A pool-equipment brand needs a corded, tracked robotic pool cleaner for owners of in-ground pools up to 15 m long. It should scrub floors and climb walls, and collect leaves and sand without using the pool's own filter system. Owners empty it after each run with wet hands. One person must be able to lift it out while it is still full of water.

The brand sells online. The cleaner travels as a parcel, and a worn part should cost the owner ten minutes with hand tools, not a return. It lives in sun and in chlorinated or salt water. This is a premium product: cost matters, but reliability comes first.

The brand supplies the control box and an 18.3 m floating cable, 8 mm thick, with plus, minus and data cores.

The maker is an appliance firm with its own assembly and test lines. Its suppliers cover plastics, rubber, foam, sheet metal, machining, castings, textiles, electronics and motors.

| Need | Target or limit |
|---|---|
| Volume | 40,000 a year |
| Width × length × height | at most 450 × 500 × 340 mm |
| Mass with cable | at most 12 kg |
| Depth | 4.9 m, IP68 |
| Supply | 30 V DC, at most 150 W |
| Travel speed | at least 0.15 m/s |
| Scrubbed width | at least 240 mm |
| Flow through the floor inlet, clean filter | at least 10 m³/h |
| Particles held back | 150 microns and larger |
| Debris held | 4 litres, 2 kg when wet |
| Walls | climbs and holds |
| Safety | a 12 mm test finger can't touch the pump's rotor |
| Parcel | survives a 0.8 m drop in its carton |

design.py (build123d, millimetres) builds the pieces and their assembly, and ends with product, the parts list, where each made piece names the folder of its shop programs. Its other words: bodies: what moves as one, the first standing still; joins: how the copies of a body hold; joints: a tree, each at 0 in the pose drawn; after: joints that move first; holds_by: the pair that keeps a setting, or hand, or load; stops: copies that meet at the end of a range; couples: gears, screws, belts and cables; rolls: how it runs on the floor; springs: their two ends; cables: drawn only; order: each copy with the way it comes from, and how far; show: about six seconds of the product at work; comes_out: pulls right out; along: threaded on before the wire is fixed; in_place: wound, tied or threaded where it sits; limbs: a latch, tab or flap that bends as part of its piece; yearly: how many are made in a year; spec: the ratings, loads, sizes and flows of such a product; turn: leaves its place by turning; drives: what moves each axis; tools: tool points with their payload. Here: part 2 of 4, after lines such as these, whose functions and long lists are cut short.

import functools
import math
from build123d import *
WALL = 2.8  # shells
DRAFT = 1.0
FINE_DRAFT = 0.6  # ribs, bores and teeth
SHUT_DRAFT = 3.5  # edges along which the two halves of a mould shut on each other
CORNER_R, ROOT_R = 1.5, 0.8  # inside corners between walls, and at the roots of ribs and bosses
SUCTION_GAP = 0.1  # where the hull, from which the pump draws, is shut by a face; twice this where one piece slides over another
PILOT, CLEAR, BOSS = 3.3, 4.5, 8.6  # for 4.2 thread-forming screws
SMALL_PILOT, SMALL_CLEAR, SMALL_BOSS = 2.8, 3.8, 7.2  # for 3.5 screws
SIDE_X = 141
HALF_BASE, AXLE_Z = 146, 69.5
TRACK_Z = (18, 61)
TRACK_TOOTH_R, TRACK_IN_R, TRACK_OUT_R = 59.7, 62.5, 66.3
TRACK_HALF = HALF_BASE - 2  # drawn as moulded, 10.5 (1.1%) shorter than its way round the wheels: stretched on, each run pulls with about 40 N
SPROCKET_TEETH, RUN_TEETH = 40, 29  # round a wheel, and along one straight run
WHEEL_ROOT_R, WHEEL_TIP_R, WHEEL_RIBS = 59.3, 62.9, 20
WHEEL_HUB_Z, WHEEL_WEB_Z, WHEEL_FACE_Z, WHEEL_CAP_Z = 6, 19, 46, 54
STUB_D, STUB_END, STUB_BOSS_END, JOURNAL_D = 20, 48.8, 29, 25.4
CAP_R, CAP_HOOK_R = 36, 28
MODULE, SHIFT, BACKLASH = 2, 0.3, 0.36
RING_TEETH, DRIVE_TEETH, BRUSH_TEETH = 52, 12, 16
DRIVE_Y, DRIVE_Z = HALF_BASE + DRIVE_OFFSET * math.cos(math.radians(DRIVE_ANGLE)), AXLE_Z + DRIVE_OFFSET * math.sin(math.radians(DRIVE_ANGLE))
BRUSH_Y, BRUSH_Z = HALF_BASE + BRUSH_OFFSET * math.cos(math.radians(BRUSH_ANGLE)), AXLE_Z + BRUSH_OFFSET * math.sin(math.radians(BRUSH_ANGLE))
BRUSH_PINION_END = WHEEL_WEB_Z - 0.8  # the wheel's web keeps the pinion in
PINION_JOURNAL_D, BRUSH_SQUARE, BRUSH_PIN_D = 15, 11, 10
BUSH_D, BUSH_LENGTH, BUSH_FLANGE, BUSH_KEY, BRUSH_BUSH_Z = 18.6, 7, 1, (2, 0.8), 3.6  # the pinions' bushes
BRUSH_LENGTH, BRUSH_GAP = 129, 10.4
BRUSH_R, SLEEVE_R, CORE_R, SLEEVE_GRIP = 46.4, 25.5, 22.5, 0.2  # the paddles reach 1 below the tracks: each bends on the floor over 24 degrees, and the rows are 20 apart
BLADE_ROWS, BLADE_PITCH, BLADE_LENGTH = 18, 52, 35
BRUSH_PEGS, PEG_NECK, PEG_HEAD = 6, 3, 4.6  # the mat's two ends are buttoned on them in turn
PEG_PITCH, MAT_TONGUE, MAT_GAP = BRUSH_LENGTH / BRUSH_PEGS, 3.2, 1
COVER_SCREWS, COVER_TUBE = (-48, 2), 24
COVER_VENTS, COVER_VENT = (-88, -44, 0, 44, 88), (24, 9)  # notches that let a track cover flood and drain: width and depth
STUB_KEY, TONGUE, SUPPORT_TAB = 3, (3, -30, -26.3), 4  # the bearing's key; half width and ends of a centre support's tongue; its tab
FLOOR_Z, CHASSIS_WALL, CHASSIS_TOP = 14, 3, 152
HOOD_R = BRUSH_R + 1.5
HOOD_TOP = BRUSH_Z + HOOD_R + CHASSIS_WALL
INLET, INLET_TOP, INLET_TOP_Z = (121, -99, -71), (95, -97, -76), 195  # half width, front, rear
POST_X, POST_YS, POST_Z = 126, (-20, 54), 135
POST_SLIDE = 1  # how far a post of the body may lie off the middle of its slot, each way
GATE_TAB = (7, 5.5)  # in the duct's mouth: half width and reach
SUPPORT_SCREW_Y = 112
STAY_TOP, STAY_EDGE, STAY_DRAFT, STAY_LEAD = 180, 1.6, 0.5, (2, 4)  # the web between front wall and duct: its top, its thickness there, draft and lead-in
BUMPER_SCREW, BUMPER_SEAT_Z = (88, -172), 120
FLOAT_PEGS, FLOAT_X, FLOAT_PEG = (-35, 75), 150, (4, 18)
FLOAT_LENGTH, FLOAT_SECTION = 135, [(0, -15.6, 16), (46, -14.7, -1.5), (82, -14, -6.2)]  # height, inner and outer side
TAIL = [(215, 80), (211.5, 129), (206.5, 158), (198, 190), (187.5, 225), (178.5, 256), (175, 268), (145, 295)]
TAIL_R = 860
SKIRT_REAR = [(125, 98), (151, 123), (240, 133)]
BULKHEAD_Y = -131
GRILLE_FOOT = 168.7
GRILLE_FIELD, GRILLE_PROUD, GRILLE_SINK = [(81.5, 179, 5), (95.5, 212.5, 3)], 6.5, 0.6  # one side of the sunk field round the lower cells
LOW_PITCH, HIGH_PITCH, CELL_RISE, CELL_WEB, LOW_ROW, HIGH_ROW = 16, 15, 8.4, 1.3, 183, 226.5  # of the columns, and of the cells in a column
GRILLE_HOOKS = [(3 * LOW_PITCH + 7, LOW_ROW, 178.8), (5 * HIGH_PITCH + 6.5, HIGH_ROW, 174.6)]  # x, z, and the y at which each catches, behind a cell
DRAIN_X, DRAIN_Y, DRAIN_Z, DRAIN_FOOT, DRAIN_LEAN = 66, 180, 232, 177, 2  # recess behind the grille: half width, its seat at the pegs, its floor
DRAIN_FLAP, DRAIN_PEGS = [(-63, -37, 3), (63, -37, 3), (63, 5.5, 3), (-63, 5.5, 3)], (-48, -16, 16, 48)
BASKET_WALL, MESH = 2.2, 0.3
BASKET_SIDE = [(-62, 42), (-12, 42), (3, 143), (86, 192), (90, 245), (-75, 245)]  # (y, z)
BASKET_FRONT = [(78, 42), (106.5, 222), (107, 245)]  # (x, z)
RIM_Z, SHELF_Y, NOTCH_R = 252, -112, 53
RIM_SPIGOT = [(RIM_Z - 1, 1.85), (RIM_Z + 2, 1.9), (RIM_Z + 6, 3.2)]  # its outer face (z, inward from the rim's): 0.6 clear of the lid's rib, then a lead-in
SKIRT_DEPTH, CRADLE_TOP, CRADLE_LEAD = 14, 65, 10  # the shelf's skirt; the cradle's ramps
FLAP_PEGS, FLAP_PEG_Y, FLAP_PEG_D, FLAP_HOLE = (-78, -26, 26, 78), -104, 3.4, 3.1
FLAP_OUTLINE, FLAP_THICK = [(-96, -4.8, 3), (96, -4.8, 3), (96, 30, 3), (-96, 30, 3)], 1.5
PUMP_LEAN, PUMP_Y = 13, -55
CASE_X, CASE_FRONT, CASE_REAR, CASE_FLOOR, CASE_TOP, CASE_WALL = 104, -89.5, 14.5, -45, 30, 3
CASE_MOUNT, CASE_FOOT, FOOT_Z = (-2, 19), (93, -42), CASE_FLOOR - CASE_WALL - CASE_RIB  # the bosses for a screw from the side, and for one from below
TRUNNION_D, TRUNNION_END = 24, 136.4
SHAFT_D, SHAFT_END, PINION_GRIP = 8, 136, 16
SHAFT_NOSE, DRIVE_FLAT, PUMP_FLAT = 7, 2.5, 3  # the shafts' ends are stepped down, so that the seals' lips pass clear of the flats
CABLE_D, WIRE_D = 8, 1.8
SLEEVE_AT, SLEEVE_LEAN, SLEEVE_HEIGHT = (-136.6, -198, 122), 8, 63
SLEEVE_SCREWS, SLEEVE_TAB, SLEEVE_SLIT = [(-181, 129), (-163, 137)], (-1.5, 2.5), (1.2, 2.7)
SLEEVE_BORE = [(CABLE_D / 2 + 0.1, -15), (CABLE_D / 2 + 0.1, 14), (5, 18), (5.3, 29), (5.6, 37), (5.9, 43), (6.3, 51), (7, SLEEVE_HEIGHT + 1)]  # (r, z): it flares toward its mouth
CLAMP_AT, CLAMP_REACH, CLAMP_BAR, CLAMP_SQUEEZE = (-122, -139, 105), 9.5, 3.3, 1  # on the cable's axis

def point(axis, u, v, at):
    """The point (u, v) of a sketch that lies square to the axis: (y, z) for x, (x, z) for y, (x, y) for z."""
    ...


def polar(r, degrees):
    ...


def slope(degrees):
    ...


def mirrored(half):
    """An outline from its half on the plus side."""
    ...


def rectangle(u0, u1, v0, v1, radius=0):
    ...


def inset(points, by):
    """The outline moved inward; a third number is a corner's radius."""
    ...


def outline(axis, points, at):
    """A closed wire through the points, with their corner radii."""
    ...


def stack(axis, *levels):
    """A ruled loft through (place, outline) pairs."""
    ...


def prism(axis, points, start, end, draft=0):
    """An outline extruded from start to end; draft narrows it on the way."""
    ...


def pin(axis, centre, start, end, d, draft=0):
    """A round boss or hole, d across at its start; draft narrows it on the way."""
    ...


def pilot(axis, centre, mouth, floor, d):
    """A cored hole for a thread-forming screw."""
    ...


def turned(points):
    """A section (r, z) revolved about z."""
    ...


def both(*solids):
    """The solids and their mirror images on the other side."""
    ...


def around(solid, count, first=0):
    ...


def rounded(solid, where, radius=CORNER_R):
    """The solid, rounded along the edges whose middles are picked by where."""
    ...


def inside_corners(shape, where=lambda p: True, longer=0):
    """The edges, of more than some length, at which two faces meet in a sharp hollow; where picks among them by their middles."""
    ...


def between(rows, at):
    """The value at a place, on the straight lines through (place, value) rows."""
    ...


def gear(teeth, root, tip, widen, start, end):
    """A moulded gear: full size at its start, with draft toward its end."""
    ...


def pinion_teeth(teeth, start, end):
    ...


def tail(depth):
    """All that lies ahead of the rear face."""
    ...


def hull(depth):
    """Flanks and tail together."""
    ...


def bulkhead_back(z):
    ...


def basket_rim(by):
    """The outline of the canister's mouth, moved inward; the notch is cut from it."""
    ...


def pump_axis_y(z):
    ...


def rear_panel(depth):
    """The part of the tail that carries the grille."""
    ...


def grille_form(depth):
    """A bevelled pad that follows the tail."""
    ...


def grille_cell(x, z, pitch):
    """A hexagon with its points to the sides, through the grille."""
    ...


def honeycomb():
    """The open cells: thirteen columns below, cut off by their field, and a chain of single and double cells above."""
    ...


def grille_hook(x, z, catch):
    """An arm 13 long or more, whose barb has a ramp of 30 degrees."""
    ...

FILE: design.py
def make_grille():
    with BuildPart() as hooks:
        add(both(*[grille_hook(*hook) for hook in GRILLE_HOOKS]))
        add(rear_panel(-5.4), mode=Mode.INTERSECT)
    with BuildPart() as bar:  # keeps the drain flap on its pegs
        add(prism("y", rectangle(2 - DRAIN_X, DRAIN_X - 2, DRAIN_Z + 3.3, DRAIN_Z + 4.8), 195, DRAIN_Y + FLAP_THICK, FINE_DRAFT))
        add(rear_panel(-5.4), mode=Mode.INTERSECT)
    with BuildPart() as cells:  # four of them end square, at the root of a hook
        add(honeycomb())
        add(both(*[prism("y", [(x + 0.4, z - 2.7), (x + 3, z), (x + 0.4, z + 2.7)], 169, 221) for x, z, _ in GRILLE_HOOKS]), mode=Mode.SUBTRACT)
    with BuildPart() as sunk:  # the field, and the blind cells in which the upper chain fades out
        add(prism("y", mirrored(GRILLE_FIELD), 170, 220))
        add(both(*[grille_cell(HIGH_PITCH * k, HIGH_ROW + CELL_RISE, HIGH_PITCH) for k in (1, 3, 5)], grille_cell(6 * HIGH_PITCH - 2, HIGH_ROW + CELL_RISE / 2, HIGH_PITCH - 4)))
        add(rear_panel(GRILLE_SINK - GRILLE_PROUD), mode=Mode.SUBTRACT)
    with BuildPart() as grille:
        add(grille_form(0))
        add([grille_form(2.2), rear_panel(-0.05)], mode=Mode.SUBTRACT)
        fillet(inside_corners(grille.part), 1.1)
        add(sunk.part, mode=Mode.SUBTRACT)
        add(cells.part, mode=Mode.SUBTRACT)
        add([hooks.part, bar.part])
        add(prism("z", rectangle(-130, 130, 150, 230), 150, GRILLE_FOOT), mode=Mode.SUBTRACT)
    return grille.part


def make_flap(shape, pegs):
    """Rubber sheet with a row of holes that grip their pegs."""
    with BuildPart() as flap:
        add(prism("z", shape, 0, FLAP_THICK))
        with Locations(*[(x, 0) for x in pegs]):
            Hole(FLAP_HOLE / 2)
    return flap.part


def make_drain_flap():
    """Shuts the drain slots while the pump sucks, and lets the water out when the cleaner is lifted."""
    return make_flap(DRAIN_FLAP, DRAIN_PEGS)


def make_cable_sleeve():
    """Slotted bend guard, with a shoe over the cable's bend and a tab for two screws. The cable is pressed in through a slit down its outer side. The origin is at the foot of its bore."""
    near, far = ((SLEEVE.inverse() * Location((0, *at))).position for at in SLEEVE_SCREWS)
    with BuildPart() as sleeve:
        add(turned([(0, -14), (6, -14), (9.5, -2), (9.5, 40), (9.2, SLEEVE_HEIGHT), (0, SLEEVE_HEIGHT)]))
        add(prism("x", [(6, 9.5), (near.Y - 2, near.Z - 6.5, 3), (far.Y + 7, far.Z - 5, 4), (far.Y + 5, far.Z + 6, 4), (6, 26)], *SLEEVE_TAB))
        add(turned([(0, -15), *SLEEVE_BORE, (0, SLEEVE_HEIGHT + 1)]), mode=Mode.SUBTRACT)
        add([prism("x", [(-4.5, -15), (12, -15), (12, 1), (9, 9), (3, 9), (-1, 2)], -12, 12), prism("x", rectangle(*SLEEVE_SLIT, 2, SLEEVE_HEIGHT + 1), -12, 0)], mode=Mode.SUBTRACT)
        add([prism("x", rectangle(s * 2.2, s * 12, z, z + 3), -12, 12) for z, s in ((13, -1), (29, -1), (37, 1), (43, -1), (51, 1))], mode=Mode.SUBTRACT)
        add([pin("x", (at.Y, at.Z), -3, 3, SMALL_CLEAR) for at in (near, far)], mode=Mode.SUBTRACT)
    return sleeve.part


def cable_notch(gap):
    """The notch in the chassis's front wall, from the cable up, less a gap all round."""
    foot, top = CABLE_D / 2 + 0.3 - gap, CABLE_D / 2 + 1 - gap
    return mirrored([(foot, -foot, foot - 0.2), (top, CHASSIS_TOP - CLAMP_AT[2])])


def make_cable_clamp():
    """Bar that squeezes the cable into its saddle, with a blade that closes the notch over it. The stop on the cable bears behind the notch. The origin is on the cable's axis."""
    seat, wall = CABLE_D / 2 - CLAMP_SQUEEZE, BULKHEAD_Y - CLAMP_AT[1]
    with BuildPart() as clamp:
        add(prism("y", rectangle(-CLAMP_REACH - 4.2, CLAMP_REACH + 4.2, seat - 0.04, seat + CLAMP_BAR + 0.04, 0.8), wall - 0.9, -4.5, FINE_DRAFT))
        blade = [(wall - 1.5, seat), (wall + 2.1, seat), (wall + 2.1, CHASSIS_TOP), (wall - 0.1, CHASSIS_TOP), (wall - 0.1, 20), (wall - 1.5, seat + CLAMP_BAR)]
        add(prism("y", cable_notch(0.25), 0, 20) & prism("x", blade, -9, 9))
        add(both(pin("z", (CLAMP_REACH, 0), 0, 9, SMALL_CLEAR)), mode=Mode.SUBTRACT)
    return clamp.part


BLOCK = Location((0, DRIVE_Y, DRIVE_Z), (-PUMP_LEAN, 0, 0))
SLEEVE = Location(SLEEVE_AT, (-SLEEVE_LEAN, 0, 0))
DRAIN = Location(Plane((0, DRAIN_Y, DRAIN_Z), x_dir=(-1, 0, 0), z_dir=(0, *polar(1, DRAIN_LEAN))))


# ---------------------------------------------------------------- chassis
def tub_profile(depth, top):
    """All that lies over the floor and the two brush hoods, so deep into their wall."""
    r = HOOD_R + depth
    return mirrored([(BRUSH_Y - r - 1.2, FLOOR_Z + depth, 5 - depth), (BRUSH_Y - r + 1.7, BRUSH_Z + r, r - 1), (225, BRUSH_Z + r), (225, top)])


def wall_x(z):
    """The inner face of the chassis side."""
    return SIDE_X - 4 + (z - FLOOR_Z) * slope(FINE_DRAFT)


def tub(depth):
    """The room inside the chassis."""
    with BuildPart() as room:
        add(prism("x", tub_profile(depth, 200), -150, 150))
        add(prism("y", mirrored([(wall_x(0) + CHASSIS_WALL - depth, 0), (wall_x(210) + CHASSIS_WALL - depth, 210)]), -240, 240), mode=Mode.INTERSECT)
    return room.part


def brush_bays():
    """The room under the floor and hoods, between the sides."""
    with BuildPart() as room:
        add(prism("y", mirrored([(wall_x(30), 0), (wall_x(30) - 100 * slope(FINE_DRAFT), 100)]), -240, 240))
        add(prism("x", tub_profile(0, 200), -150, 150), mode=Mode.SUBTRACT)
    return room.part


def inlet_duct(out, past=0):
    """The flat duct from the floor to the canister, so far out from its bore."""
    level = lambda z: (z, inset(rectangle(*[between([(FLOOR_Z, a), (INLET_TOP_Z, b)], z) for a, b in zip((-INLET[0], *INLET), (-INLET_TOP[0], *INLET_TOP))], 8), -out))
    return stack("z", level(FLOOR_Z + 1 - 6 * past), level(INLET_TOP_Z + past))


FLOOR_CUPS = [(31 * k, POST_YS[1]) for k in range(-3, 4)]
FLOOR_POCKETS, POCKET_D, POCKET_DEPTH = [(s * x, POST_YS[0]) for x in (14, 53, 88) for s in (1, -1)], 9, 9  # blind, so that the pump draws no water there
FLOOR_DRAINS, FLOOR_DRAIN_D = [(x, -36) for x in (-82, 0, 82)], 6


MOUNT_Y, MOUNT_Z = tuple((BLOCK * Location((0, *CASE_MOUNT))).position)[1:]


def floor_cups(depth):
    """The seven cups, so deep into their wall. The outer two rise to the motor block's feet, and their roofs lean with it."""
    cup = lambda centre, top: pin("z", centre, FLOOR_Z - 1 + depth / 1.5, top, 21 + depth * 5 / CHASSIS_WALL, 3)
    over_roof = prism("z", square(300), FOOT_Z - CHASSIS_WALL + depth, 0).moved(BLOCK)
    return [*[cup(centre, FLOOR_Z + 9 + depth) for centre in FLOOR_CUPS[1:-1]], *both(cup(FLOOR_CUPS[-1], 60) - over_roof)]


def square(side, radius=1.5):
    return rectangle(-side / 2, side / 2, -side / 2, side / 2, radius)


def bush_seat(depth):
    """The bore and keyway for a pinion's bush, below z = 0, with a lead-in."""
    r, (wide, high) = BUSH_D / 2, BUSH_KEY
    bore = turned([(0, -depth), (r - depth * slope(FINE_DRAFT), -depth), (r, -0.4), (r + 0.4, 0), (r + 0.4, 1), (0, 1)])
    return bore + prism("z", rectangle(r - 1, r + high + 0.1, -wide / 2 - 0.1, wide / 2 + 0.1), 1, -3)


def trunnion_saddle():
    """Three ribs on the chassis side: one that the motor block's trunnion lies on, and two with a lead-in that hold it between them."""
    inner, top = TRUNNION_END - 10, DRIVE_Z + 12
    r = TRUNNION_D / 2 - (inner - CASE_X - 1) * slope(FINE_DRAFT)
    ribs = [prism("z", rectangle(inner, SIDE_X - 2, DRIVE_Y - 1.1, DRIVE_Y + 1.1), DRIVE_Z - r - 0.02, FLOOR_Z + 1, -FINE_DRAFT)]
    for s in (1, -1):
        cheek = prism("z", rectangle(inner, SIDE_X - 2, DRIVE_Y + s * (r + 0.1), DRIVE_Y + s * (r + 2.7)), DRIVE_Z, FLOOR_Z + 1, -FINE_DRAFT)
        horn = stack("z", (DRIVE_Z, rectangle(inner, SIDE_X - 2, DRIVE_Y + s * (r + 0.1), DRIVE_Y + s * (r + 2.7))), (top, rectangle(inner + 3, SIDE_X - 2, DRIVE_Y + s * (r + 1.6), DRIVE_Y + s * (r + 2.55))))
        ribs.append(cheek + horn)
    return [rib - brush_bays() for rib in ribs]


def post_seats():
    """Sockets for the body's posts, each with a lead-in and a screw's hole. The left front one is round, and places the body.
    The other three are slots that point at it, and take up what the two mouldings differ in shrinkage."""
    section = [(CLEAR / 2, -4), (CLEAR / 2, 0), (BOSS / 2 + 0.1, 0), (BOSS / 2 + 0.15, 1.5), (BOSS / 2 + 1.5, 3.5)]
    seat = turned([(0, -4), *section, (0, 3.5)])
    middle = prism("x", mirrored(section), -POST_SLIDE, POST_SLIDE)
    slot = middle.fuse(*both(seat.split(Plane.YZ).moved(Location((POST_SLIDE, 0, 0))))).clean()
    datum, *others = [Vector(x, y, POST_Z) for x in (POST_X, -POST_X) for y in POST_YS]
    return [seat.moved(Location(datum)), *[slot.moved(Location(Plane(at, x_dir=at - datum, z_dir=(0, 0, 1)))) for at in others]]


def tongue_slots():
    half, front, rear = TONGUE
    return around(prism("z", inset(rectangle(-half, half, BRUSH_Y + front, BRUSH_Y + rear), -0.25), BRUSH_Z + 35, BRUSH_Z + 48, FINE_DRAFT), 2)


def wall_stay():
    """It ties the front wall to the duct, rises behind the body's front wall, and holds both against the pump's suction."""
    (lead, drop), root, rear = STAY_LEAD, BULKHEAD_Y + 1, INLET_TOP[1]
    edge = lambda z, more=0: (bulkhead_back(z) + 2 * SUCTION_GAP + more, z)
    profile = [(root, FLOOR_Z), (root, CHASSIS_TOP), edge(CHASSIS_TOP), edge(STAY_TOP - drop), edge(STAY_TOP, lead), (rear, STAY_TOP), (rear, FLOOR_Z)]
    with BuildPart() as stay:
        add(prism("z", rectangle(-STAY_EDGE / 2, STAY_EDGE / 2, root - 1, rear + 1), STAY_TOP, FLOOR_Z + 1, -STAY_DRAFT))
        add(prism("x", profile, -5, 5), mode=Mode.INTERSECT)
        add(tub(CHASSIS_WALL / 2), mode=Mode.INTERSECT)
        add([inlet_duct(1), pin("z", (0, -SUPPORT_SCREW_Y), FLOOR_Z, FLOOR_Z + 13, BOSS - 2)], mode=Mode.SUBTRACT)
    return stay.part

def make_chassis():
    """One tub: floor, inlet duct, brush hoods, sides with gear guards and axle stubs, and the ledges over the tracks."""
    ear_r, axles = WHEEL_TIP_R - 0.4, [(s * HALF_BASE, AXLE_Z) for s in (1, -1)]
    web = [(-HALF_BASE, FLOOR_Z), (HALF_BASE, FLOOR_Z), (203, HOOD_TOP), (203, CHASSIS_TOP), (BULKHEAD_Y, CHASSIS_TOP), (BULKHEAD_Y, AXLE_Z)]
    with BuildPart() as side:
        with BuildSketch(Plane.YZ.offset(SIDE_X)):
            with Locations(*axles):
                Circle(ear_r)
            Polygon(*web, align=None)
        extrude(amount=-2 * SIDE_X)
        add(prism("x", rectangle(SLEEVE_SCREWS[0][0] - 5.5, SLEEVE_SCREWS[1][0] + 6, 110, SLEEVE_SCREWS[1][1] + 5.5, 4), -SIDE_X, -130))
        add(prism("x", rectangle(150, 220, HOOD_TOP - CHASSIS_WALL - 1, HOOD_TOP + 1), -130, 130))
        rooms = [room & prism("z", square(440), 2, 190) for room in (tub(CHASSIS_WALL), brush_bays())]
        add([rounded(room, lambda p: abs(p.X) > 130 and abs(p.Y) < 215 and 10 < p.Z < 100) for room in rooms], mode=Mode.SUBTRACT)
        add(prism("z", rectangle(-135, 135, -230, -187), 60, 120), mode=Mode.SUBTRACT)
        add(prism("z", rectangle(-230, 230, 150, 240), HOOD_TOP - CHASSIS_WALL - 2, 160) - tail(WALL + 2 * SUCTION_GAP) - pin("x", axles[0], -150, 150, 2 * ear_r + 0.2), mode=Mode.SUBTRACT)
    with BuildPart() as ledges:
        under = [(SIDE_X - 1, CHASSIS_TOP - 9), (SIDE_X + 0.5, CHASSIS_TOP - 3.2, CORNER_R), (180, CHASSIS_TOP - 2.6)]
        add(both(prism("y", [*under, (180, CHASSIS_TOP), (SIDE_X - 1, CHASSIS_TOP)], BULKHEAD_Y + 3, 200)))
        add(hull(WALL + 2 * SUCTION_GAP), mode=Mode.INTERSECT)
        add(both(prism("z", [(164.5, BULKHEAD_Y + 2), (168, BULKHEAD_Y + 2), (168, BULKHEAD_Y + 5.5)], 140, 160)), mode=Mode.SUBTRACT)  # clears the round in the body's corner
    with BuildPart() as front_wall:
        add(stack("z", (60, rectangle(-139, 139, BULKHEAD_Y - 0.9, BULKHEAD_Y + 3)), (CHASSIS_TOP, rectangle(-139, 139, BULKHEAD_Y, BULKHEAD_Y + 2.1))))
        add(prism("x", tub_profile(CHASSIS_WALL / 2, 200), -150, 150), mode=Mode.INTERSECT)
        add(prism("y", cable_notch(0), 0, 20).moved(Location(CLAMP_AT)), mode=Mode.SUBTRACT)
    with BuildPart() as lip:  # stands inside the body's rear edge, so that the pump draws no water there
        add(prism("y", mirrored([(SIDE_X - 2, HOOD_TOP - 1), (SIDE_X - 2, SKIRT_REAR[0][1] + 19), (SKIRT_REAR[0][0] - 2, SKIRT_REAR[0][1] + 5)]), 180, 220))
        add(tail(WALL + 2 * SUCTION_GAP), mode=Mode.INTERSECT)
        add(pin("z", (0, TAIL[0][0] - TAIL_R), HOOD_TOP - 2, 125, 2 * (TAIL_R - 8), -DRAFT), mode=Mode.SUBTRACT)
    with BuildPart() as saddle:  # two bosses and two ribs that the cable lies in
        x, y, z = CLAMP_AT
        seat = z + CABLE_D / 2 - CLAMP_SQUEEZE
        add([pin("z", (x + u, y), 70, seat, SMALL_BOSS + 0.8, FINE_DRAFT) for u in (CLAMP_REACH, -CLAMP_REACH)])
        add([prism("z", rectangle(x - CLAMP_REACH, x + CLAMP_REACH, y + v - 1.1, y + v + 1.1), 70, seat - 0.5, FINE_DRAFT) for v in (2.3, -2.3)])
        add([brush_bays(), prism("y", cable_notch(0.3), -9, 9).moved(Location(CLAMP_AT))], mode=Mode.SUBTRACT)
        add([pilot("z", (x + u, y), seat + 1, seat - 18, SMALL_PILOT) for u in (CLAMP_REACH, -CLAMP_REACH)], mode=Mode.SUBTRACT)
    with BuildPart() as cradle:  # the canister's foot slides down its ramps, which are 24 degrees off upright
        (front, floor), (rear, _), side_x = *BASKET_SIDE[:2], BASKET_FRONT[0][0]
        add(both(*[prism("z", rectangle(*plan), FLOOR_Z + 1, CRADLE_TOP, FINE_DRAFT) for plan in ((68.7, 71.3, -70.5, rear + CRADLE_LEAD + 2), (70, side_x + CRADLE_LEAD + 2, -45.3, -42.7))]))
        foot = rectangle(-side_x - 0.3, side_x + 0.3, front - 0.3, rear + 0.3)
        add(stack("z", (floor, foot), (CRADLE_TOP + 0.5, inset(foot, -CRADLE_LEAD - 0.5))), mode=Mode.SUBTRACT)
    with BuildPart() as chassis:
        add([side.part, ledges.part, front_wall.part, lip.part, saddle.part, inlet_duct(2.5)])
        fillet(inside_corners(chassis.part, lambda p: BULKHEAD_Y + 1 < p.Y < 0, 25), CORNER_R)
        add(prism("z", inset(rectangle(-INLET[0], *INLET, 8), -6), FLOOR_Z + 1, FLOOR_Z - 1.5))
        add([inlet_duct(0, 1), prism("z", inset(rectangle(-INLET[0], *INLET, 8), -3.5), FLOOR_Z - 2, FLOOR_Z)], mode=Mode.SUBTRACT)
        (half, reach), rear = GATE_TAB, INLET_TOP[2]  # the gate lies on this tab, under the canister's opening and off the rim that seals
        add(prism("x", [(rear + 1, INLET_TOP_Z), (rear - reach, INLET_TOP_Z), (rear - reach + 0.1, INLET_TOP_Z - 2), (rear + 1, INLET_TOP_Z - 4)], -half, half))
        # gear guards, axle stubs with their screw bosses, ribs and keyways, thrust rings with their spokes
        guard = turned([(WHEEL_ROOT_R - 2, -1), (ear_r, -1), (ear_r, 0), (ear_r - 0.25, TRACK_Z[0] - 0.5), (WHEEL_ROOT_R + 0.25, TRACK_Z[0] - 0.5), (WHEEL_ROOT_R, 0, CORNER_R), (WHEEL_ROOT_R - 2, 0)])
        thrust = turned([(13.3, -1), (15.5, -1), (15.4, WHEEL_HUB_Z - 0.3), (13.4, WHEEL_HUB_Z - 0.3)])
        less = STUB_END * slope(FINE_DRAFT)
        stub = turned([(STUB_D / 2 - 2.9, -1), (STUB_D / 2, -1), (STUB_D / 2, 0), (STUB_D / 2 - less, STUB_END - 0.8), (STUB_D / 2 - less - 0.5, STUB_END), (STUB_D / 2 - 2.9 + less, STUB_END)])
        boss = pin("z", (0, 0), -1, STUB_BOSS_END, BOSS, FINE_DRAFT) - pilot("z", (0, 0), STUB_BOSS_END, -2, PILOT)
        ribs = [prism("z", rectangle(3, 8.2, -1, 1), -1, STUB_BOSS_END - 1, FINE_DRAFT).rotate(Axis.Z, a) for a in (0, 90, 180, 270)]
        axle = stub.fuse(boss, *ribs).clean() - prism("z", rectangle(-12, 12, -STUB_KEY / 2 - 0.15, STUB_KEY / 2 + 0.15), STUB_END - 3, STUB_END + 1)
        spokes = [prism("z", rectangle(14.5, WHEEL_ROOT_R + 1, -1.1, 1.1), -1, 4.2, DRAFT).rotate(Axis.Z, a) for a in (0, 70, 110, 180, 255, 285)]
        add([s.moved(on_side(hand, *at)) for s in (guard.fuse(thrust, *spokes).clean(), axle) for hand in (1, -1) for at in axles])
        cove = turned([(ear_r - 1, -1), (ear_r + 3, -0.25), (ear_r + 0.2, 0.2, CORNER_R), (ear_r - 0.3, 3)])  # where a guard's outside meets the side
        add(both(*[cove.moved(on_side(1, *at)) & prism("x", inset(web, 1), 130, 150) & tail(WALL + 2) for at in axles]))
        off_axle = lambda p: math.hypot(abs(p.Y) - HALF_BASE, p.Z - AXLE_Z)
        fillet(inside_corners(chassis.part, lambda p: off_axle(p) < 14 and abs(p.X) < SIDE_X + 1, 40), CORNER_R)
        # seats for the brush pinions' bushes; holes for the drive pinions and the motor block's screws, and the block's saddles
        add(both(*[pin("x", (s * BRUSH_Y, BRUSH_Z), SIDE_X - 1, SIDE_X + BRUSH_BUSH_Z, BUSH_D + 5.4, DRAFT) for s in (1, -1)]))
        add([bush_seat(BUSH_LENGTH + 2).moved(brush_bush_place(*corner)) for corner in CORNERS], mode=Mode.SUBTRACT)
        add(both(pin("x", (DRIVE_Y, DRIVE_Z), SIDE_X + 5, SIDE_X - 6, PINION_JOURNAL_D + 2, FINE_DRAFT), pin("x", (MOUNT_Y, MOUNT_Z), SIDE_X + 1, SIDE_X - 6, CLEAR + 0.4)), mode=Mode.SUBTRACT)
        add(both(*trunnion_saddle()))
        # tubes for the track covers' screws, the bosses for the cable's sleeve
        add(both(*[pin("x", (y, AXLE_Z), SIDE_X - 1, SIDE_X + COVER_TUBE, 10, FINE_DRAFT) for y in COVER_SCREWS]))
        add(both(*[pin("x", (y, AXLE_Z), SIDE_X - 6, SIDE_X + COVER_TUBE + 1, CLEAR - 0.1, -FINE_DRAFT) for y in COVER_SCREWS]), mode=Mode.SUBTRACT)
        add([pin("x", centre, 1 - SIDE_X, -SIDE_X - 8.5, SMALL_BOSS, DRAFT) for centre in SLEEVE_SCREWS])
        add([pilot("x", centre, -SIDE_X - 9, 6 - SIDE_X, SMALL_PILOT) for centre in SLEEVE_SCREWS], mode=Mode.SUBTRACT)
        # deep wells for the body's screws, with sockets that centre its posts; the floor's cups, pockets and drain holes
        add(both(*[pin("z", (POST_X, y), FLOOR_Z + 1, POST_Z + 3, 17.4, FINE_DRAFT) for y in POST_YS]))
        add(both(*[stack("z", (FLOOR_Z + 1, rectangle(POST_X + 7, 139, y - 1.85, y + 1.85)), (POST_Z + 3, rectangle(POST_X + 6.5, 139, y - 0.7, y + 0.7))) for y in POST_YS]))
        add(both(*[pin("z", (POST_X, y), FLOOR_Z - 1, POST_Z - 3, 12.4, FINE_DRAFT) for y in POST_YS]), mode=Mode.SUBTRACT)
        add(post_seats(), mode=Mode.SUBTRACT)
        add([*floor_cups(CHASSIS_WALL), *[pin("z", centre, FLOOR_Z + 1, FLOOR_Z + POCKET_DEPTH + 2.5, POCKET_D + 4.6, DRAFT) for centre in FLOOR_POCKETS]])
        add([*floor_cups(0), *[pin("z", centre, FLOOR_Z - 1, FLOOR_Z + POCKET_DEPTH, POCKET_D, DRAFT) for centre in FLOOR_POCKETS]], mode=Mode.SUBTRACT)
        foot = (BLOCK * Location((*CASE_FOOT, FOOT_Z - CHASSIS_WALL / 2))).position
        add([*both(pin("z", (foot.X, foot.Y), foot.Z - 5, foot.Z + 5, CLEAR + 0.7)), *[pin("z", centre, FLOOR_Z - 1, FLOOR_Z + 4, FLOOR_DRAIN_D) for centre in FLOOR_DRAINS]], mode=Mode.SUBTRACT)
        # ribs across the floor, with a gap for the last water; ribs before the rear hood and under the track covers
        add(both(*[prism("z", rectangle(5, 138, y - 1, y + 1), FLOOR_Z + 1, FLOOR_Z + 11, FINE_DRAFT) for y in (-52, 8, 30, 80)]))
        add([prism("z", rectangle(x - 1.2, x + 1.2, BRUSH_Y - HOOD_R - 10, BRUSH_Y), FLOOR_Z + 1, BRUSH_Z - 14, FINE_DRAFT) - brush_bays() for x in (-90, -45, 45, 90)])
        add(both(*[prism("x", rectangle(y - 1.1, y + 1.1, FLOOR_Z + 2, 2 * AXLE_Z - FLOOR_Z - 2), SIDE_X - 1, SIDE_X + 15, FINE_DRAFT) for y in (-70, -20, 10, 62)]))
        roots = lambda p: p.Z > FLOOR_Z + 1 and (abs(p.Y) < 100 if abs(p.X) < SIDE_X - 1 else abs(off_axle(p) - ear_r) > 1)
        fillet(inside_corners(chassis.part, roots, 40), ROOT_R)
        # the cradle that the canister stands in; bosses and slots for the centre supports; bosses for the bumper; pegs for the floats
        add(cradle.part)
        for y in (SUPPORT_SCREW_Y, -SUPPORT_SCREW_Y):
            add(pin("z", (0, y), FLOOR_Z + 1, FLOOR_Z + 13.5, BOSS, DRAFT))
            add(pilot("z", (0, y), FLOOR_Z - 1, FLOOR_Z + 14, PILOT), mode=Mode.SUBTRACT)
        add(wall_stay())
        fillet(inside_corners(chassis.part, lambda p: abs(p.X) < 3 and BULKHEAD_Y < p.Y < INLET_TOP[1] and p.Z > HOOD_TOP, 40), ROOT_R)
        add(tongue_slots(), mode=Mode.SUBTRACT)
        add(both(pin("z", BUMPER_SCREW, HOOD_TOP - 1, BUMPER_SEAT_Z, BOSS + 0.3, FINE_DRAFT)))
        add(both(pilot("z", BUMPER_SCREW, BUMPER_SEAT_Z + 1, HOOD_TOP, PILOT)), mode=Mode.SUBTRACT)
        add(both(*[pin("z", (FLOAT_X, y), CHASSIS_TOP - 1, CHASSIS_TOP + FLOAT_PEG[1], FLOAT_PEG[0], FINE_DRAFT) for y in FLOAT_PEGS]))
        fillet(inside_corners(chassis.part, lambda p: abs(p.X) > SIDE_X and p.Z > CHASSIS_TOP - 1), CORNER_R)
    return chassis.part


def make_float():
    """Closed-cell foam on two pegs of a ledge, shut in by the body's shoulder. The pair leaves the cleaner 0.65 kg heavy in water, or 0.25 kg with all the air that it can keep upright."""
    with BuildPart() as block:
        add(stack("z", *[(z, rectangle(inner, outer, z * slope(DRAFT) - FLOAT_LENGTH / 2, FLOAT_LENGTH / 2 - z * slope(DRAFT), 3)) for z, inner, outer in FLOAT_SECTION]))
        add([pin("z", (0, y - sum(FLOAT_PEGS) / 2), -1, FLOAT_PEG[1] + 2, FLOAT_PEG[0] - 0.4, FINE_DRAFT) for y in FLOAT_PEGS], mode=Mode.SUBTRACT)
        chamfer([mouth.edge() for mouth in block.faces().sort_by(Axis.Z)[0].inner_wires()], CORNER_R)
    return block.part


def on_side(hand, y, z, turn=0):
    """The place of a piece of running gear on the +x (hand 1) or -x side, turned from +y toward +z."""
    return Location(Plane((hand * SIDE_X, y, z), x_dir=(0, *polar(1, turn)), z_dir=(hand, 0, 0)))


# ---------------------------------------------------------------- running gear
def round_track(step):
    """The place so many tooth pitches along the track, with x pointing outward from it."""
    half = SPROCKET_TEETH // 2 + RUN_TEETH
    turns, step = divmod(step, half)
    on_wheel = min(step, SPROCKET_TEETH / 2)
    run = (step - on_wheel) * 2 * TRACK_HALF / RUN_TEETH
    return Rotation(0, 0, 180 * turns) * Location((TRACK_HALF - run, 0, 0), (0, 0, on_wheel * 360 / SPROCKET_TEETH - 90))


def make_track():
    """Endless belt with cross lugs outside and teeth inside. Its inside has the draft of the wheels' teeth, so that it bears across its width."""
    inner, outer = TRACK_Z
    count = SPROCKET_TEETH + 2 * RUN_TEETH
    lug = lambda top, half: [(TRACK_OUT_R - 1, -half - 1.2), (top, -half), (top, half), (TRACK_OUT_R - 1, half + 1.2)]
    tooth = lambda less: [(TRACK_IN_R + 1, -2.8 + less), (TRACK_TOOTH_R + less, -1.6 + less), (TRACK_TOOTH_R + less, 1.6 - less), (TRACK_IN_R + 1, 2.8 - less)]
    with BuildPart() as track:
        for z, r in ((inner, TRACK_OUT_R + 0.2), (outer - 6, TRACK_OUT_R - 0.2), (outer, TRACK_OUT_R - 1.4)):
            with BuildSketch(Plane.XY.offset(z)):
                SlotCenterToCenter(2 * TRACK_HALF, 2 * r)
        loft(ruled=True)
        for z in TRACK_Z:
            with BuildSketch(Plane.XY.offset(z)):
                SlotCenterToCenter(2 * TRACK_HALF, 2 * (TRACK_IN_R + (z - WHEEL_CAP_Z) * slope(FINE_DRAFT)))
        loft(ruled=True, mode=Mode.SUBTRACT)
        one_lug = stack("z", (inner, lug(AXLE_Z - 0.02, 1.5)), (outer - 7, lug(AXLE_Z - 0.42, 1.1)), (outer - 2.5, lug(TRACK_OUT_R - 0.4, 1)))
        one_tooth = stack("z", (WHEEL_WEB_Z + 1.5, tooth(-0.2)), (WHEEL_CAP_Z - 1, tooth(0.15)))
        add([one_lug.moved(round_track(k + 0.5)) for k in range(0, count, 2)])
        add([one_tooth.moved(round_track(k)) for k in range(count)])
    return track.part


def make_wheel():
    """Sprocket with the ring gear on its inner side, a flange for the track, a dished and ribbed face, and the hub."""
    web, face, cap = WHEEL_WEB_Z, WHEEL_FACE_Z, WHEEL_CAP_Z
    bore = lambda z: JOURNAL_D / 2 + 0.15 + (z - WHEEL_HUB_Z) * slope(FINE_DRAFT)
    tooth = lambda less: [(WHEEL_ROOT_R - 1, -2.4 + less), (WHEEL_TIP_R - less, -1.5 + less), (WHEEL_TIP_R - less, 1.5 - less), (WHEEL_ROOT_R - 1, 2.4 - less)]
    with BuildPart() as wheel:
        with BuildSketch(Plane.XZ):
            Polygon(
                (bore(WHEEL_HUB_Z), WHEEL_HUB_Z), (15.5, WHEEL_HUB_Z), (16, face), (34.5, face), (34.7, cap - 2.5), (47.1, face - 1), (47.5, web), (50, web), (50, 5),
                (57.6, 5), (57.8, web), (WHEEL_ROOT_R - 0.4, web), (WHEEL_ROOT_R, cap - 0.5), (WHEEL_TIP_R, cap - 0.5), (WHEEL_TIP_R, cap + 2), (56.9, cap + 2), (56.4, web + 2.5),
                (50, web + 2.5), (49.6, face + 0.5), (CAP_R + 0.5, cap), (32.4, cap), (32.2, face + 2.5), (bore(face + 2.5), face + 2.5), align=None,
            )
        revolve(axis=Axis.Z)
        fillet(inside_corners(wheel.part, lambda p: p.Z > web + 1 and math.hypot(p.X, p.Y) < WHEEL_ROOT_R - 1), WALL / 2)
        ring_gaps = gear(RING_TEETH, MODULE * (RING_TEETH / 2 - 0.85 + SHIFT), MODULE * (RING_TEETH / 2 + 1.25 + SHIFT), BACKLASH / 2 + 0.3, 4.99, web)
        add(ring_gaps - pin("z", (0, 0), 0, face, 2 * CAP_R), mode=Mode.SUBTRACT)
        add(around(stack("z", (web, tooth(0.37)), (cap - 0.4, tooth(0))), SPROCKET_TEETH, 180 / SPROCKET_TEETH))
        rib = stack("z", (web + 2, rectangle(39, 58, -1.05, 1.05)), (cap + 2, rectangle(39, 58, -0.65, 0.65))) & prism("y", [(39, cap - 2), (48.5, face - 0.5), (48.7, web + 2), (57.5, web + 2), (57.5, cap + 1), (41, cap + 1)], -2, 2)
        add(around(rib, WHEEL_RIBS))
        add(around(prism("z", rectangle(CAP_HOOK_R - 2.6, CAP_HOOK_R + 0.1, -6.3, 6.3), face - 1, face + 3), 2), mode=Mode.SUBTRACT)
        add(prism("z", rectangle(33.5, 38.6, -2.6, 2.6), cap - 1.1, cap + 1).rotate(Axis.Z, 180 / WHEEL_RIBS), mode=Mode.SUBTRACT)  # a blade goes in here to lever the cap off
    return wheel.part


def make_wheel_bearing():
    """Sleeve, keyed to the axle stub; the wheel runs on it, behind its flange."""
    less = (STUB_END - WHEEL_HUB_Z) * slope(FINE_DRAFT)
    stub_r = STUB_D / 2 + 0.1 - WHEEL_HUB_Z * slope(FINE_DRAFT)
    with BuildPart() as bearing:
        with BuildSketch(Plane.XZ):
            Polygon(
                (stub_r + 0.4, WHEEL_HUB_Z), (JOURNAL_D / 2 - 0.5, WHEEL_HUB_Z), (JOURNAL_D / 2, WHEEL_HUB_Z + 1), (JOURNAL_D / 2 + less, STUB_END), (17, STUB_END), (17, STUB_END + 2.5),
                (CLEAR / 2 + 0.25, STUB_END + 2.5), (CLEAR / 2, STUB_BOSS_END), (4.1, STUB_BOSS_END), (4.4, STUB_END), (stub_r - less, STUB_END), (stub_r, WHEEL_HUB_Z + 1), align=None,
            )
        revolve(axis=Axis.Z)
        add(around(prism("z", rectangle(3.5, STUB_D / 2 + 1, -STUB_KEY / 2, STUB_KEY / 2), STUB_END - 2.6, STUB_END + 1), 2))
    return bearing.part


def make_hub_cap():
    cap, hook = WHEEL_CAP_Z, CAP_HOOK_R
    with BuildPart() as hub_cap:
        with BuildSketch(Plane.XZ):
            with BuildLine():
                Polyline((11, cap + 3.3), (31, cap + 2.4), (30.9, cap - 3), (32.1, cap - 3), (32.2, cap), (CAP_R, cap), (CAP_R - 0.2, cap + 1.8), (32, cap + 4.2), (11.5, cap + 5.2))
                RadiusArc((11.5, cap + 5.2), (1.5, cap + 7), -38)
                Polyline((1.5, cap + 7), (0, cap + 7), (0, cap + 5), (1.5, cap + 5))
                RadiusArc((1.5, cap + 5), (11, cap + 3.3), 36)
            make_face()
        revolve(axis=Axis.Z)
        barb = [(hook - 0.4, WHEEL_FACE_Z - 3.6), (hook + 0.8, WHEEL_FACE_Z - 1.2), (hook + 0.8, WHEEL_FACE_Z - 0.6), (hook, WHEEL_FACE_Z - 0.05)]  # with a ramp each way
        arm = [(hook - 1.5, cap + 3.3), (hook - 1.3, barb[0][1]), *barb, (hook, cap - 3.4), (hook + 0.8, cap - 3.4), (hook + 0.9, cap + 3.3)]
        add(around(prism("y", arm, -6, 6), 2))  # snap hooks
    return hub_cap.part


def make_pinion_bush():
    """Keyed bush that a pinion's journal runs in, so that grit wears neither chassis nor motor case. The origin is under its flange."""
    bore, r, (wide, high), less = PINION_JOURNAL_D / 2 + 0.3, BUSH_D / 2 + 0.04, BUSH_KEY, BUSH_LENGTH * slope(FINE_DRAFT)
    with BuildPart() as bush:
        with BuildSketch(Plane.XZ):
            Polygon((bore - less, -BUSH_LENGTH), (r - 0.5, -BUSH_LENGTH), (r - less, 0.8 - BUSH_LENGTH), (r, 0), (r + 1.8, 0), (r + 1.8, BUSH_FLANGE), (bore + 0.4, BUSH_FLANGE), (bore, BUSH_FLANGE - 0.4), align=None)
        revolve(axis=Axis.Z)
        add(prism("z", rectangle(r - 1, r + high - 0.1, -wide / 2, wide / 2), 0, -2.6))
    return bush.part


def make_brush_pinion():
    """Gear, journal and the square that drives the brush core. It slides in, and the wheel keeps it there."""
    with BuildPart() as pinion:
        add(pinion_teeth(BRUSH_TEETH, BRUSH_PINION_END, 5))
        add([pin("z", (0, 0), 5, -5.5, PINION_JOURNAL_D + 0.3, FINE_DRAFT), prism("z", square(BRUSH_SQUARE - 0.2), -5.5, -30, FINE_DRAFT)])
        add(turned([(0, -27.5), (2.9, -27.5), (3.1, -3), (4.9, -3), (5, 7.6), (11.4, 7.6), (11.6, 19), (0, 19)]), mode=Mode.SUBTRACT)
    return pinion.part


def shaft_flats(count, gap, start, end, draft=0):
    """What the pump's one flat, or a gearmotor's two, leave of a shaft."""
    return prism("z", rectangle(-DRIVE_FLAT - gap, DRIVE_FLAT + gap, -9, 9) if count == 2 else rectangle(-9, PUMP_FLAT + gap, -9, 9), start, end, draft)


def shaft_seat(floor, mouth, flats):
    """The cored bore for a motor shaft, closest at its floor."""
    return pin("z", (0, 0), floor, mouth, SHAFT_NOSE + 0.1, -FINE_DRAFT) & shaft_flats(flats, 0.05, floor, mouth, -FINE_DRAFT)


def make_drive_pinion():
    """Gear with a long hub that reaches through the chassis side, and through the bush in the motor case, to the gearmotor's two flats."""
    seat, waist = SHAFT_END - SIDE_X, TRUNNION_END - SIDE_X - BUSH_LENGTH - 0.5
    with BuildPart() as pinion:
        add(pinion_teeth(DRIVE_TEETH, 17.8, 5))
        add([pin("z", (0, 0), 5, waist, PINION_JOURNAL_D + 0.5, FINE_DRAFT), pin("z", (0, 0), waist, seat - PINION_GRIP, PINION_JOURNAL_D - 1, 3)])
        add(turned([(0, seat - 1), (1.65, seat - 1), (1.65, seat + 2.5), (4.5, seat + 2.5), (4.6, 7.6), (7.3, 7.6), (7.5, 19), (0, 19)]), mode=Mode.SUBTRACT)
        add(shaft_seat(seat, seat - PINION_GRIP - 1, 2), mode=Mode.SUBTRACT)
    return pinion.part


BRUSH_END = SIDE_X - BRUSH_GAP / 2 - BRUSH_LENGTH  # from the chassis side to a brush half


def peg_row():
    return [-(k + 0.5) * PEG_PITCH for k in range(BRUSH_PEGS)]


def make_brush_core():
    """Tube with a ribbed hub: a square socket at the outer end (z = 0), a bearing bore at the inner; a row of headed pegs holds the mat."""
    length, middle = BRUSH_LENGTH, -BRUSH_LENGTH / 2
    less = length / 2 * slope(FINE_DRAFT)
    with BuildPart() as core:
        with BuildSketch(Plane.XZ):
            Polygon((CORE_R - 1.8, 1.9), (CORE_R - 0.4, 1.9), (CORE_R, 0.9), (CORE_R, 1 - length), (CORE_R - 0.4, -length), (CORE_R - 1.8, -length), (CORE_R - 1.8 - less, middle - 1.2),
                    (7.4 + less, middle - 1.2), (7.4, -length), (0, -length), (0, middle + 1.2), (CORE_R - 1.8 - less, middle + 1.2), align=None)
        revolve(axis=Axis.Z)
        add(prism("z", square(BRUSH_SQUARE + 3.8, 3.4), 0, middle, -FINE_DRAFT))
        for end in (0, -length):
            add(around(stack("z", (end, rectangle(6.2, CORE_R - 1, -0.55, 0.55)), (middle, rectangle(6.2, CORE_R - 1, -1.2, 1.2))), 4))
        add(prism("z", square(BRUSH_SQUARE), BRUSH_END - 5.5, middle + 1.2, FINE_DRAFT), mode=Mode.SUBTRACT)
        add(pin("z", (0, 0), -length, middle - 1.2, BRUSH_PIN_D + 0.3, FINE_DRAFT), mode=Mode.SUBTRACT)
        neck, head = PEG_NECK / 2, PEG_HEAD / 2
        peg = turned([(0, CORE_R - 1), (neck, CORE_R - 1), (neck, SLEEVE_R), (head, SLEEVE_R), (head, SLEEVE_R + 0.5), (neck - 0.4, SLEEVE_R + 2.2), (0, SLEEVE_R + 2.2)])
        add([peg.moved(Location((0, 0, z), (0, 90, 0))) for z in peg_row()])
    return core.part


def paddle_row(row):
    """The paddles of one row, standing along x."""
    first = (-2 * row * BLADE_PITCH / BLADE_ROWS) % BLADE_PITCH - BLADE_PITCH
    ends = lambda start, more: (-max(start - more, 0), -min(start + BLADE_LENGTH + more, BRUSH_LENGTH))
    starts = [start for start in (first + k * BLADE_PITCH for k in range(4)) if ends(start, 0)[0] - ends(start, 0)[1] > 7]
    return [stack("x", (SLEEVE_R - 1, rectangle(-1.1, 1.1, *ends(start, 4))), (BRUSH_R, rectangle(-0.7, 0.7, *ends(start, 0)))) for start in starts]


def mat_end(side):
    """One end of the mat (y, z): it winds round the pegs, and has a tongue for every second one."""
    line = [((-1) ** k * MAT_TONGUE, z + s * (PEG_PITCH / 2 - 3)) for k, z in enumerate(peg_row()) for s in (1, -1)]
    return [(y + side * MAT_GAP / 2, z) for y, z in [(line[0][0], 0), *line[1:-1], (line[-1][0], -BRUSH_LENGTH)]]


def make_brush_sleeve():
    """Rubber mat, wrapped round the core and buttoned on its pegs, so that it is changed in place. The gaps in its rows of paddles wind round it."""
    with BuildPart() as sleeve:
        with BuildSketch():
            Circle(SLEEVE_R)
            Circle(CORE_R - SLEEVE_GRIP, mode=Mode.SUBTRACT)
        extrude(amount=-BRUSH_LENGTH)
        add(prism("x", [*mat_end(1), *mat_end(-1)[::-1]], 0, BRUSH_R), mode=Mode.SUBTRACT)
        add([pin("x", (0, z), 0, BRUSH_R, PEG_NECK) for z in peg_row()], mode=Mode.SUBTRACT)
        add([paddle.rotate(Axis.Z, (row + 0.5) * 360 / BLADE_ROWS) for row in range(BLADE_ROWS) for paddle in paddle_row(row)])
    return sleeve.part


def make_brush_support():
    """Carries the inner ends of two brush halves, from the floor's edge and a tongue in the hood. The origin is on the brush axis; the chassis lies toward -y."""
    half, floor, screw = BRUSH_GAP / 2 - 0.5, FLOOR_Z - BRUSH_Z, SUPPORT_SCREW_Y - BRUSH_Y
    arm = [(*polar(22, -70), 0), (*polar(22, 70), 0), (*polar(HOOD_R - 0.6, 118), 0), (*polar(HOOD_R - 0.6, 148), 0), (1 - HOOD_R, 0, 0), (-HOOD_R + 0.2, floor, 0), (-HOOD_R + 0.2, floor - SUPPORT_TAB, 0), (-36, floor - SUPPORT_TAB, 0)]
    with BuildPart() as support:
        add([prism("x", arm, 0, half - 1.7), pin("x", (0, 0), 0, half, 2 * CORE_R + 1, DRAFT)])
        add(prism("x", rectangle(screw - 6, -HOOD_R + 1, floor - SUPPORT_TAB, floor), 0, half + 1))
        add(prism("x", [(TONGUE[1], 34), (TONGUE[2], 34), (TONGUE[2], 43.5, 1), (TONGUE[1], 42, 1)], 0, TONGUE[0]))
        add([prism("x", inset(arm, 2.4), 1.2, half + 1), pin("x", (0, 0), 1.2, half + 1, 2 * CORE_R - 4)], mode=Mode.SUBTRACT)
        add([pin("x", (0, 0), 0, half, BRUSH_PIN_D + 2.5), pin("x", (0, 0), half, half + 15, BRUSH_PIN_D, FINE_DRAFT)])
        fillet(inside_corners(support.part, lambda p: abs(p.X - 1.2) < 0.01), 1.2)
        add(pin("x", (0, 0), 1.2, half + 16, BRUSH_PIN_D - 4.6, -FINE_DRAFT), mode=Mode.SUBTRACT)
        mirror(about=Plane.YZ)
        add(pin("z", (0, screw), floor - SUPPORT_TAB - 1, floor + 1, CLEAR), mode=Mode.SUBTRACT)
    return support.part


def track_cover_form(depth):
    """A box between the wheels with a crowned face, hollowed and chamfered toward each wheel."""
    crown = TRACK_Z[1] - 1.5 - depth
    with BuildPart() as form:
        add(prism("z", rectangle(-108 + depth, 108 - depth, -58 + depth, 58 - depth, 3), -depth, 70, DRAFT))
        with BuildSketch(Plane.YZ):
            with BuildLine():
                ThreePointArc((-62, crown - 6), (0, crown), (62, crown - 6))
                Polyline((62, crown - 6), (62, -10), (-62, -10), (-62, crown - 6))
            make_face()
        extrude(amount=120, both=True, mode=Mode.INTERSECT)
        r = WHEEL_TIP_R + 1.4 + depth
        add(both(turned([(0, -10), (r, -10), (r + 1, 51 - 0.4 * depth), (r + 15, 65 - 0.4 * depth), (0, 65)]).moved(Location((HALF_BASE, 0, 0)))), mode=Mode.SUBTRACT)
    return form.part


def cover_vents():
    """Notches in both skirts, against the chassis side: air leaves by the upper ones, water by the lower."""
    wide, deep = COVER_VENT
    return [prism("y", [(x - wide / 2, -1), (x + wide / 2, -1), (x + wide / 2 - 1, deep, 3), (x - wide / 2 + 1, deep, 3)], s * 54.9, s * 60) for x in COVER_VENTS for s in (1, -1)]


def make_track_cover():
    with BuildPart() as cover:
        add(track_cover_form(0))
        add(track_cover_form(WALL), mode=Mode.SUBTRACT)
        add([prism("z", rectangle(x - 0.6, x + 0.6, -56, 56), 30, 60, -FINE_DRAFT) & track_cover_form(WALL / 2) for x in (-60, -5, 50)])  # ribs
        for y in COVER_SCREWS:
            add(pin("z", (y, 0), COVER_TUBE, TRACK_Z[1] - 2.8, BOSS - 0.6, -FINE_DRAFT))
            add(pilot("z", (y, 0), COVER_TUBE - 1, TRACK_Z[1] - 6, PILOT), mode=Mode.SUBTRACT)
        add(cover_vents(), mode=Mode.SUBTRACT)
    return cover.part


# ---------------------------------------------------------------- filter canister
SHELF_TOP = INLET_TOP_Z + 2.5
HOOD_FRONT = [(SHELF_Y, SHELF_TOP), (SHELF_Y + 0.4, 225, 27), (BASKET_SIDE[-1][0] - 2.4, 227)]
SHELF_BACK, HOOD_LAP = -69.6, 1.6  # the hood's sides lap so far over the basket's
TOP_TABS, EAR_Z = (-45, 55), 224.5


def basket_edge(z):
    """The front edge of the basket's sides, above the shelf."""
    return SHELF_BACK + (z - SHELF_TOP) * slope(SHUT_DRAFT)


def basket_notch(depth):
    """The hollow round the flow guide, so deep into its wall; it flares toward the rear."""
    def level(z, more):
        r, y = NOTCH_R + more + depth, pump_axis_y(z)
        return Wire([Edge.make_three_point_arc((-r, y, z), (0, y - r, z), (r, y, z)), *Wire.make_polygon([(r, y, z), (r + 2, y + 90, z), (-r - 2, y + 90, z), (-r, y, z)], close=False).edges()])
    return Solid.make_loft([level(146 + depth, 2), level(262, -0.2)], ruled=True)

def basket_form(depth):
    """The basket, so deep into its wall, and open at the top."""
    with BuildPart() as form:
        add(prism("x", inset(BASKET_SIDE, depth), -120, 120))
        add(prism("y", inset(mirrored(BASKET_FRONT), depth), -120, 120), mode=Mode.INTERSECT)
        if depth:
            extrude(form.faces().sort_by(Axis.Z)[-1], amount=depth + 1)
        add(basket_notch(depth), mode=Mode.SUBTRACT)
    return form.part


def wall_plane(axis, a, b):
    """The inner face of the basket's wall that runs from a to b in a section square to the axis: y up the wall, z outward."""
    up = (point(axis, *b, 0) - point(axis, *a, 0)).normalized()
    across = {"x": Vector(1, 0, 0) * math.copysign(1, -a[0] - 30), "y": Vector(0, 1, 0)}[axis]
    return Plane(point(axis, *a, 0) - across.cross(up) * BASKET_WALL, x_dir=across, z_dir=across.cross(up))


# Mesh panels: the wall that each lies in, and its outline there
MESHES = {
    "front": (wall_plane("x", BASKET_SIDE[0], BASKET_SIDE[-1]), [(2, 7, 4), (72, 7, 4), (92.5, 137, 4), (2, 137, 4)]),
    "side": (wall_plane("y", *BASKET_FRONT[:2]), [(-56, 7, 4), (-17, 7, 4), (-1, 107, 4), (80, 156, 4), (81, 178, 4), (-67, 178, 4)]),
    "slope": (wall_plane("x", *BASKET_SIDE[2:4]), [(-28, 5, 3), (-60, 45, 10), (-60, 90, 3), (-95, 90, 3), (-89, 5, 3)]),
    "rear": (wall_plane("x", *BASKET_SIDE[3:5]), [(-59, 4, 3), (-59, 50, 3), (-101, 50, 3), (-98, 4, 3)]),
}
MESH_LAP = 3.5


def make_mesh(name):
    """Woven polyester of 100 microns, moulded into the frame."""
    with BuildPart() as mesh:
        add(prism("z", MESHES[name][1], 0, MESH))
    return mesh.part


def mesh_places(name):
    """A panel's place, and its twin's on the other side."""
    plane = MESHES[name][0]
    flip = lambda v: Vector(-v.X, v.Y, v.Z)
    return [Location(plane), Location(Plane(flip(plane.origin + plane.z_dir * MESH), x_dir=flip(plane.x_dir), z_dir=-flip(plane.z_dir)))]


def mesh_window(name, start):
    """The window before a panel, drawn level from start out through the wall."""
    plane, points = MESHES[name]
    way = Vector(1, 0, 0) if name == "side" else Vector(0, math.copysign(1, plane.z_dir.Y), 0)
    window = Face(outline("z", inset(points, MESH_LAP), start)).moved(Location(plane))
    return Solid.extrude(window, way * ((BASKET_WALL + 1 - start) / way.dot(plane.z_dir)))


def make_canister_frame():
    """Tapered basket with eight windows, and the shelf that sits on the inlet duct."""
    x, low = BASKET_FRONT[-1][0], INLET_TOP_Z - SKIRT_DEPTH
    with BuildPart() as skirt:  # its ramps lead the shelf onto the duct's mouth
        plan = rectangle(-x - 1, x + 1, SHELF_Y + 2.5, -40, 8)
        add(prism("z", plan, INLET_TOP_Z + 1, low, FINE_DRAFT))
        add([prism("z", inset(plan, 2.1), INLET_TOP_Z + 2, low - 1, -FINE_DRAFT), prism("z", rectangle(-120, 120, -71.2, 0), low - 1, INLET_TOP_Z + 2, FINE_DRAFT)], mode=Mode.SUBTRACT)
        end, front, middle = INLET_TOP[0] + 3.1, INLET_TOP[1] - 3.1, sum(INLET_TOP[1:]) / 2
        add(both(stack("z", (INLET_TOP_Z, rectangle(end, x, middle - 0.9, middle + 0.9)), (low, rectangle(x - 1.3, x, middle - 0.7, middle + 0.7))),
                 stack("z", (INLET_TOP_Z, rectangle(59.1, 60.9, SHELF_Y + 3.5, front)), (low, rectangle(59.3, 60.7, SHELF_Y + 3.5, SHELF_Y + 4.8)))))
    with BuildPart() as frame:
        add(basket_form(0))
        add(prism("z", rectangle(-x - 3, x + 3, SHELF_Y, SHELF_BACK, 1), INLET_TOP_Z, SHELF_TOP))
        add(skirt.part)
        add(both(stack("z", (INLET_TOP_Z, rectangle(101, x - 0.5, -70, -68)), (221, rectangle(105, x - 0.2, -70, basket_edge(221) + 2)))))  # wings close the hood's sides
        add(basket_form(BASKET_WALL), mode=Mode.SUBTRACT)
        add(prism("x", [(-90, SHELF_TOP), (SHELF_BACK, SHELF_TOP), (basket_edge(250), 250), (-90, 250)], -120, 120), mode=Mode.SUBTRACT)
        add(prism("z", rectangle(-INLET_TOP[0] + 2, INLET_TOP[0] - 2, INLET_TOP[1] + 1, INLET_TOP[2] - 1, 6), INLET_TOP_Z - 1, SHELF_TOP + 1), mode=Mode.SUBTRACT)
        for name in MESHES:
            add([make_mesh(name).moved(place) for place in mesh_places(name)], mode=Mode.SUBTRACT)
            add(both(mesh_window(name, MESH / 2)), mode=Mode.SUBTRACT)
        add([pin("z", (peg, FLAP_PEG_Y), SHELF_TOP - 1, SHELF_TOP + 4, FLAP_PEG_D) for peg in FLAP_PEGS])
        add(both(*[prism("y", [(x - 1, 232), (x + 1.2, 232), (x + 1.2, 233), (x - 0.3, 238), (x - 1, 238)], y - 5, y + 5) for y in TOP_TABS]))  # barbs for the top
    return frame.part


def canister_cap(depth):
    """The top with its hood, so deep into the wall, before its sides are cut short."""
    (x, seat), rear = BASKET_FRONT[-1], BASKET_SIDE[-2][0]
    section = inset([*HOOD_FRONT, (HOOD_FRONT[-1][0] + 0.3, seat + BASKET_WALL), (120, seat + BASKET_WALL), (120, SHELF_TOP)], depth)
    with BuildPart() as cap:
        add(prism("x", [(y, z - 2 * depth * (z < 202), r) for y, z, r in section], -120, 120))
        add(prism("z", inset(rectangle(-x, x, -130, rear), depth - BASKET_WALL - 0.8), SHELF_TOP - 5, 255, FINE_DRAFT), mode=Mode.INTERSECT)
    return cap.part


def under_cap(lift=0):
    """All that lies under the sides of the top, and behind its hood."""
    skirt = BASKET_SIDE[-1][1] - 5 + lift
    root = 9 + (skirt - lift - 227) * slope(SHUT_DRAFT)
    tabs = [corner for y in TOP_TABS for corner in ((y - root + lift, skirt), (y - 9 + lift, 227 + lift), (y + 9 - lift, 227 + lift), (y + root - lift, skirt))]
    return prism("x", [*[(basket_edge(z) + HOOD_LAP - lift, z) for z in (180, skirt)], *tabs, (130, skirt), (130, 180)], -130, 130)


def tab_ear(y):
    """The end of a snap tab, turned out for a finger. Its tip is bevelled, and slips past the well's rim."""
    x = BASKET_FRONT[-1][0]
    return stack("z", *[(z, rectangle(x + inner, x + outer, y - half, y + half)) for z, inner, outer, half in ((229, 0.6, 2.5, 8.6), (EAR_Z, 3.2, 5.8, 8.5), (EAR_Z - 3.5, 3.6, 4.6, 8.4))])


def rim_spigot():
    """It stands inside the lid's rib, and bears on it when a loaded mesh swells the basket. The mouth is cut from it."""
    notch = turned([(0, RIM_SPIGOT[0][0]), *[(NOTCH_R + by, z) for z, by in RIM_SPIGOT], (0, RIM_SPIGOT[-1][0])])
    with BuildPart() as spigot:
        add(stack("z", *[(z, basket_rim(by)) for z, by in RIM_SPIGOT]))
        add(notch.moved(Location((0, pump_axis_y(RIM_Z), 0))), mode=Mode.SUBTRACT)
    return spigot.part
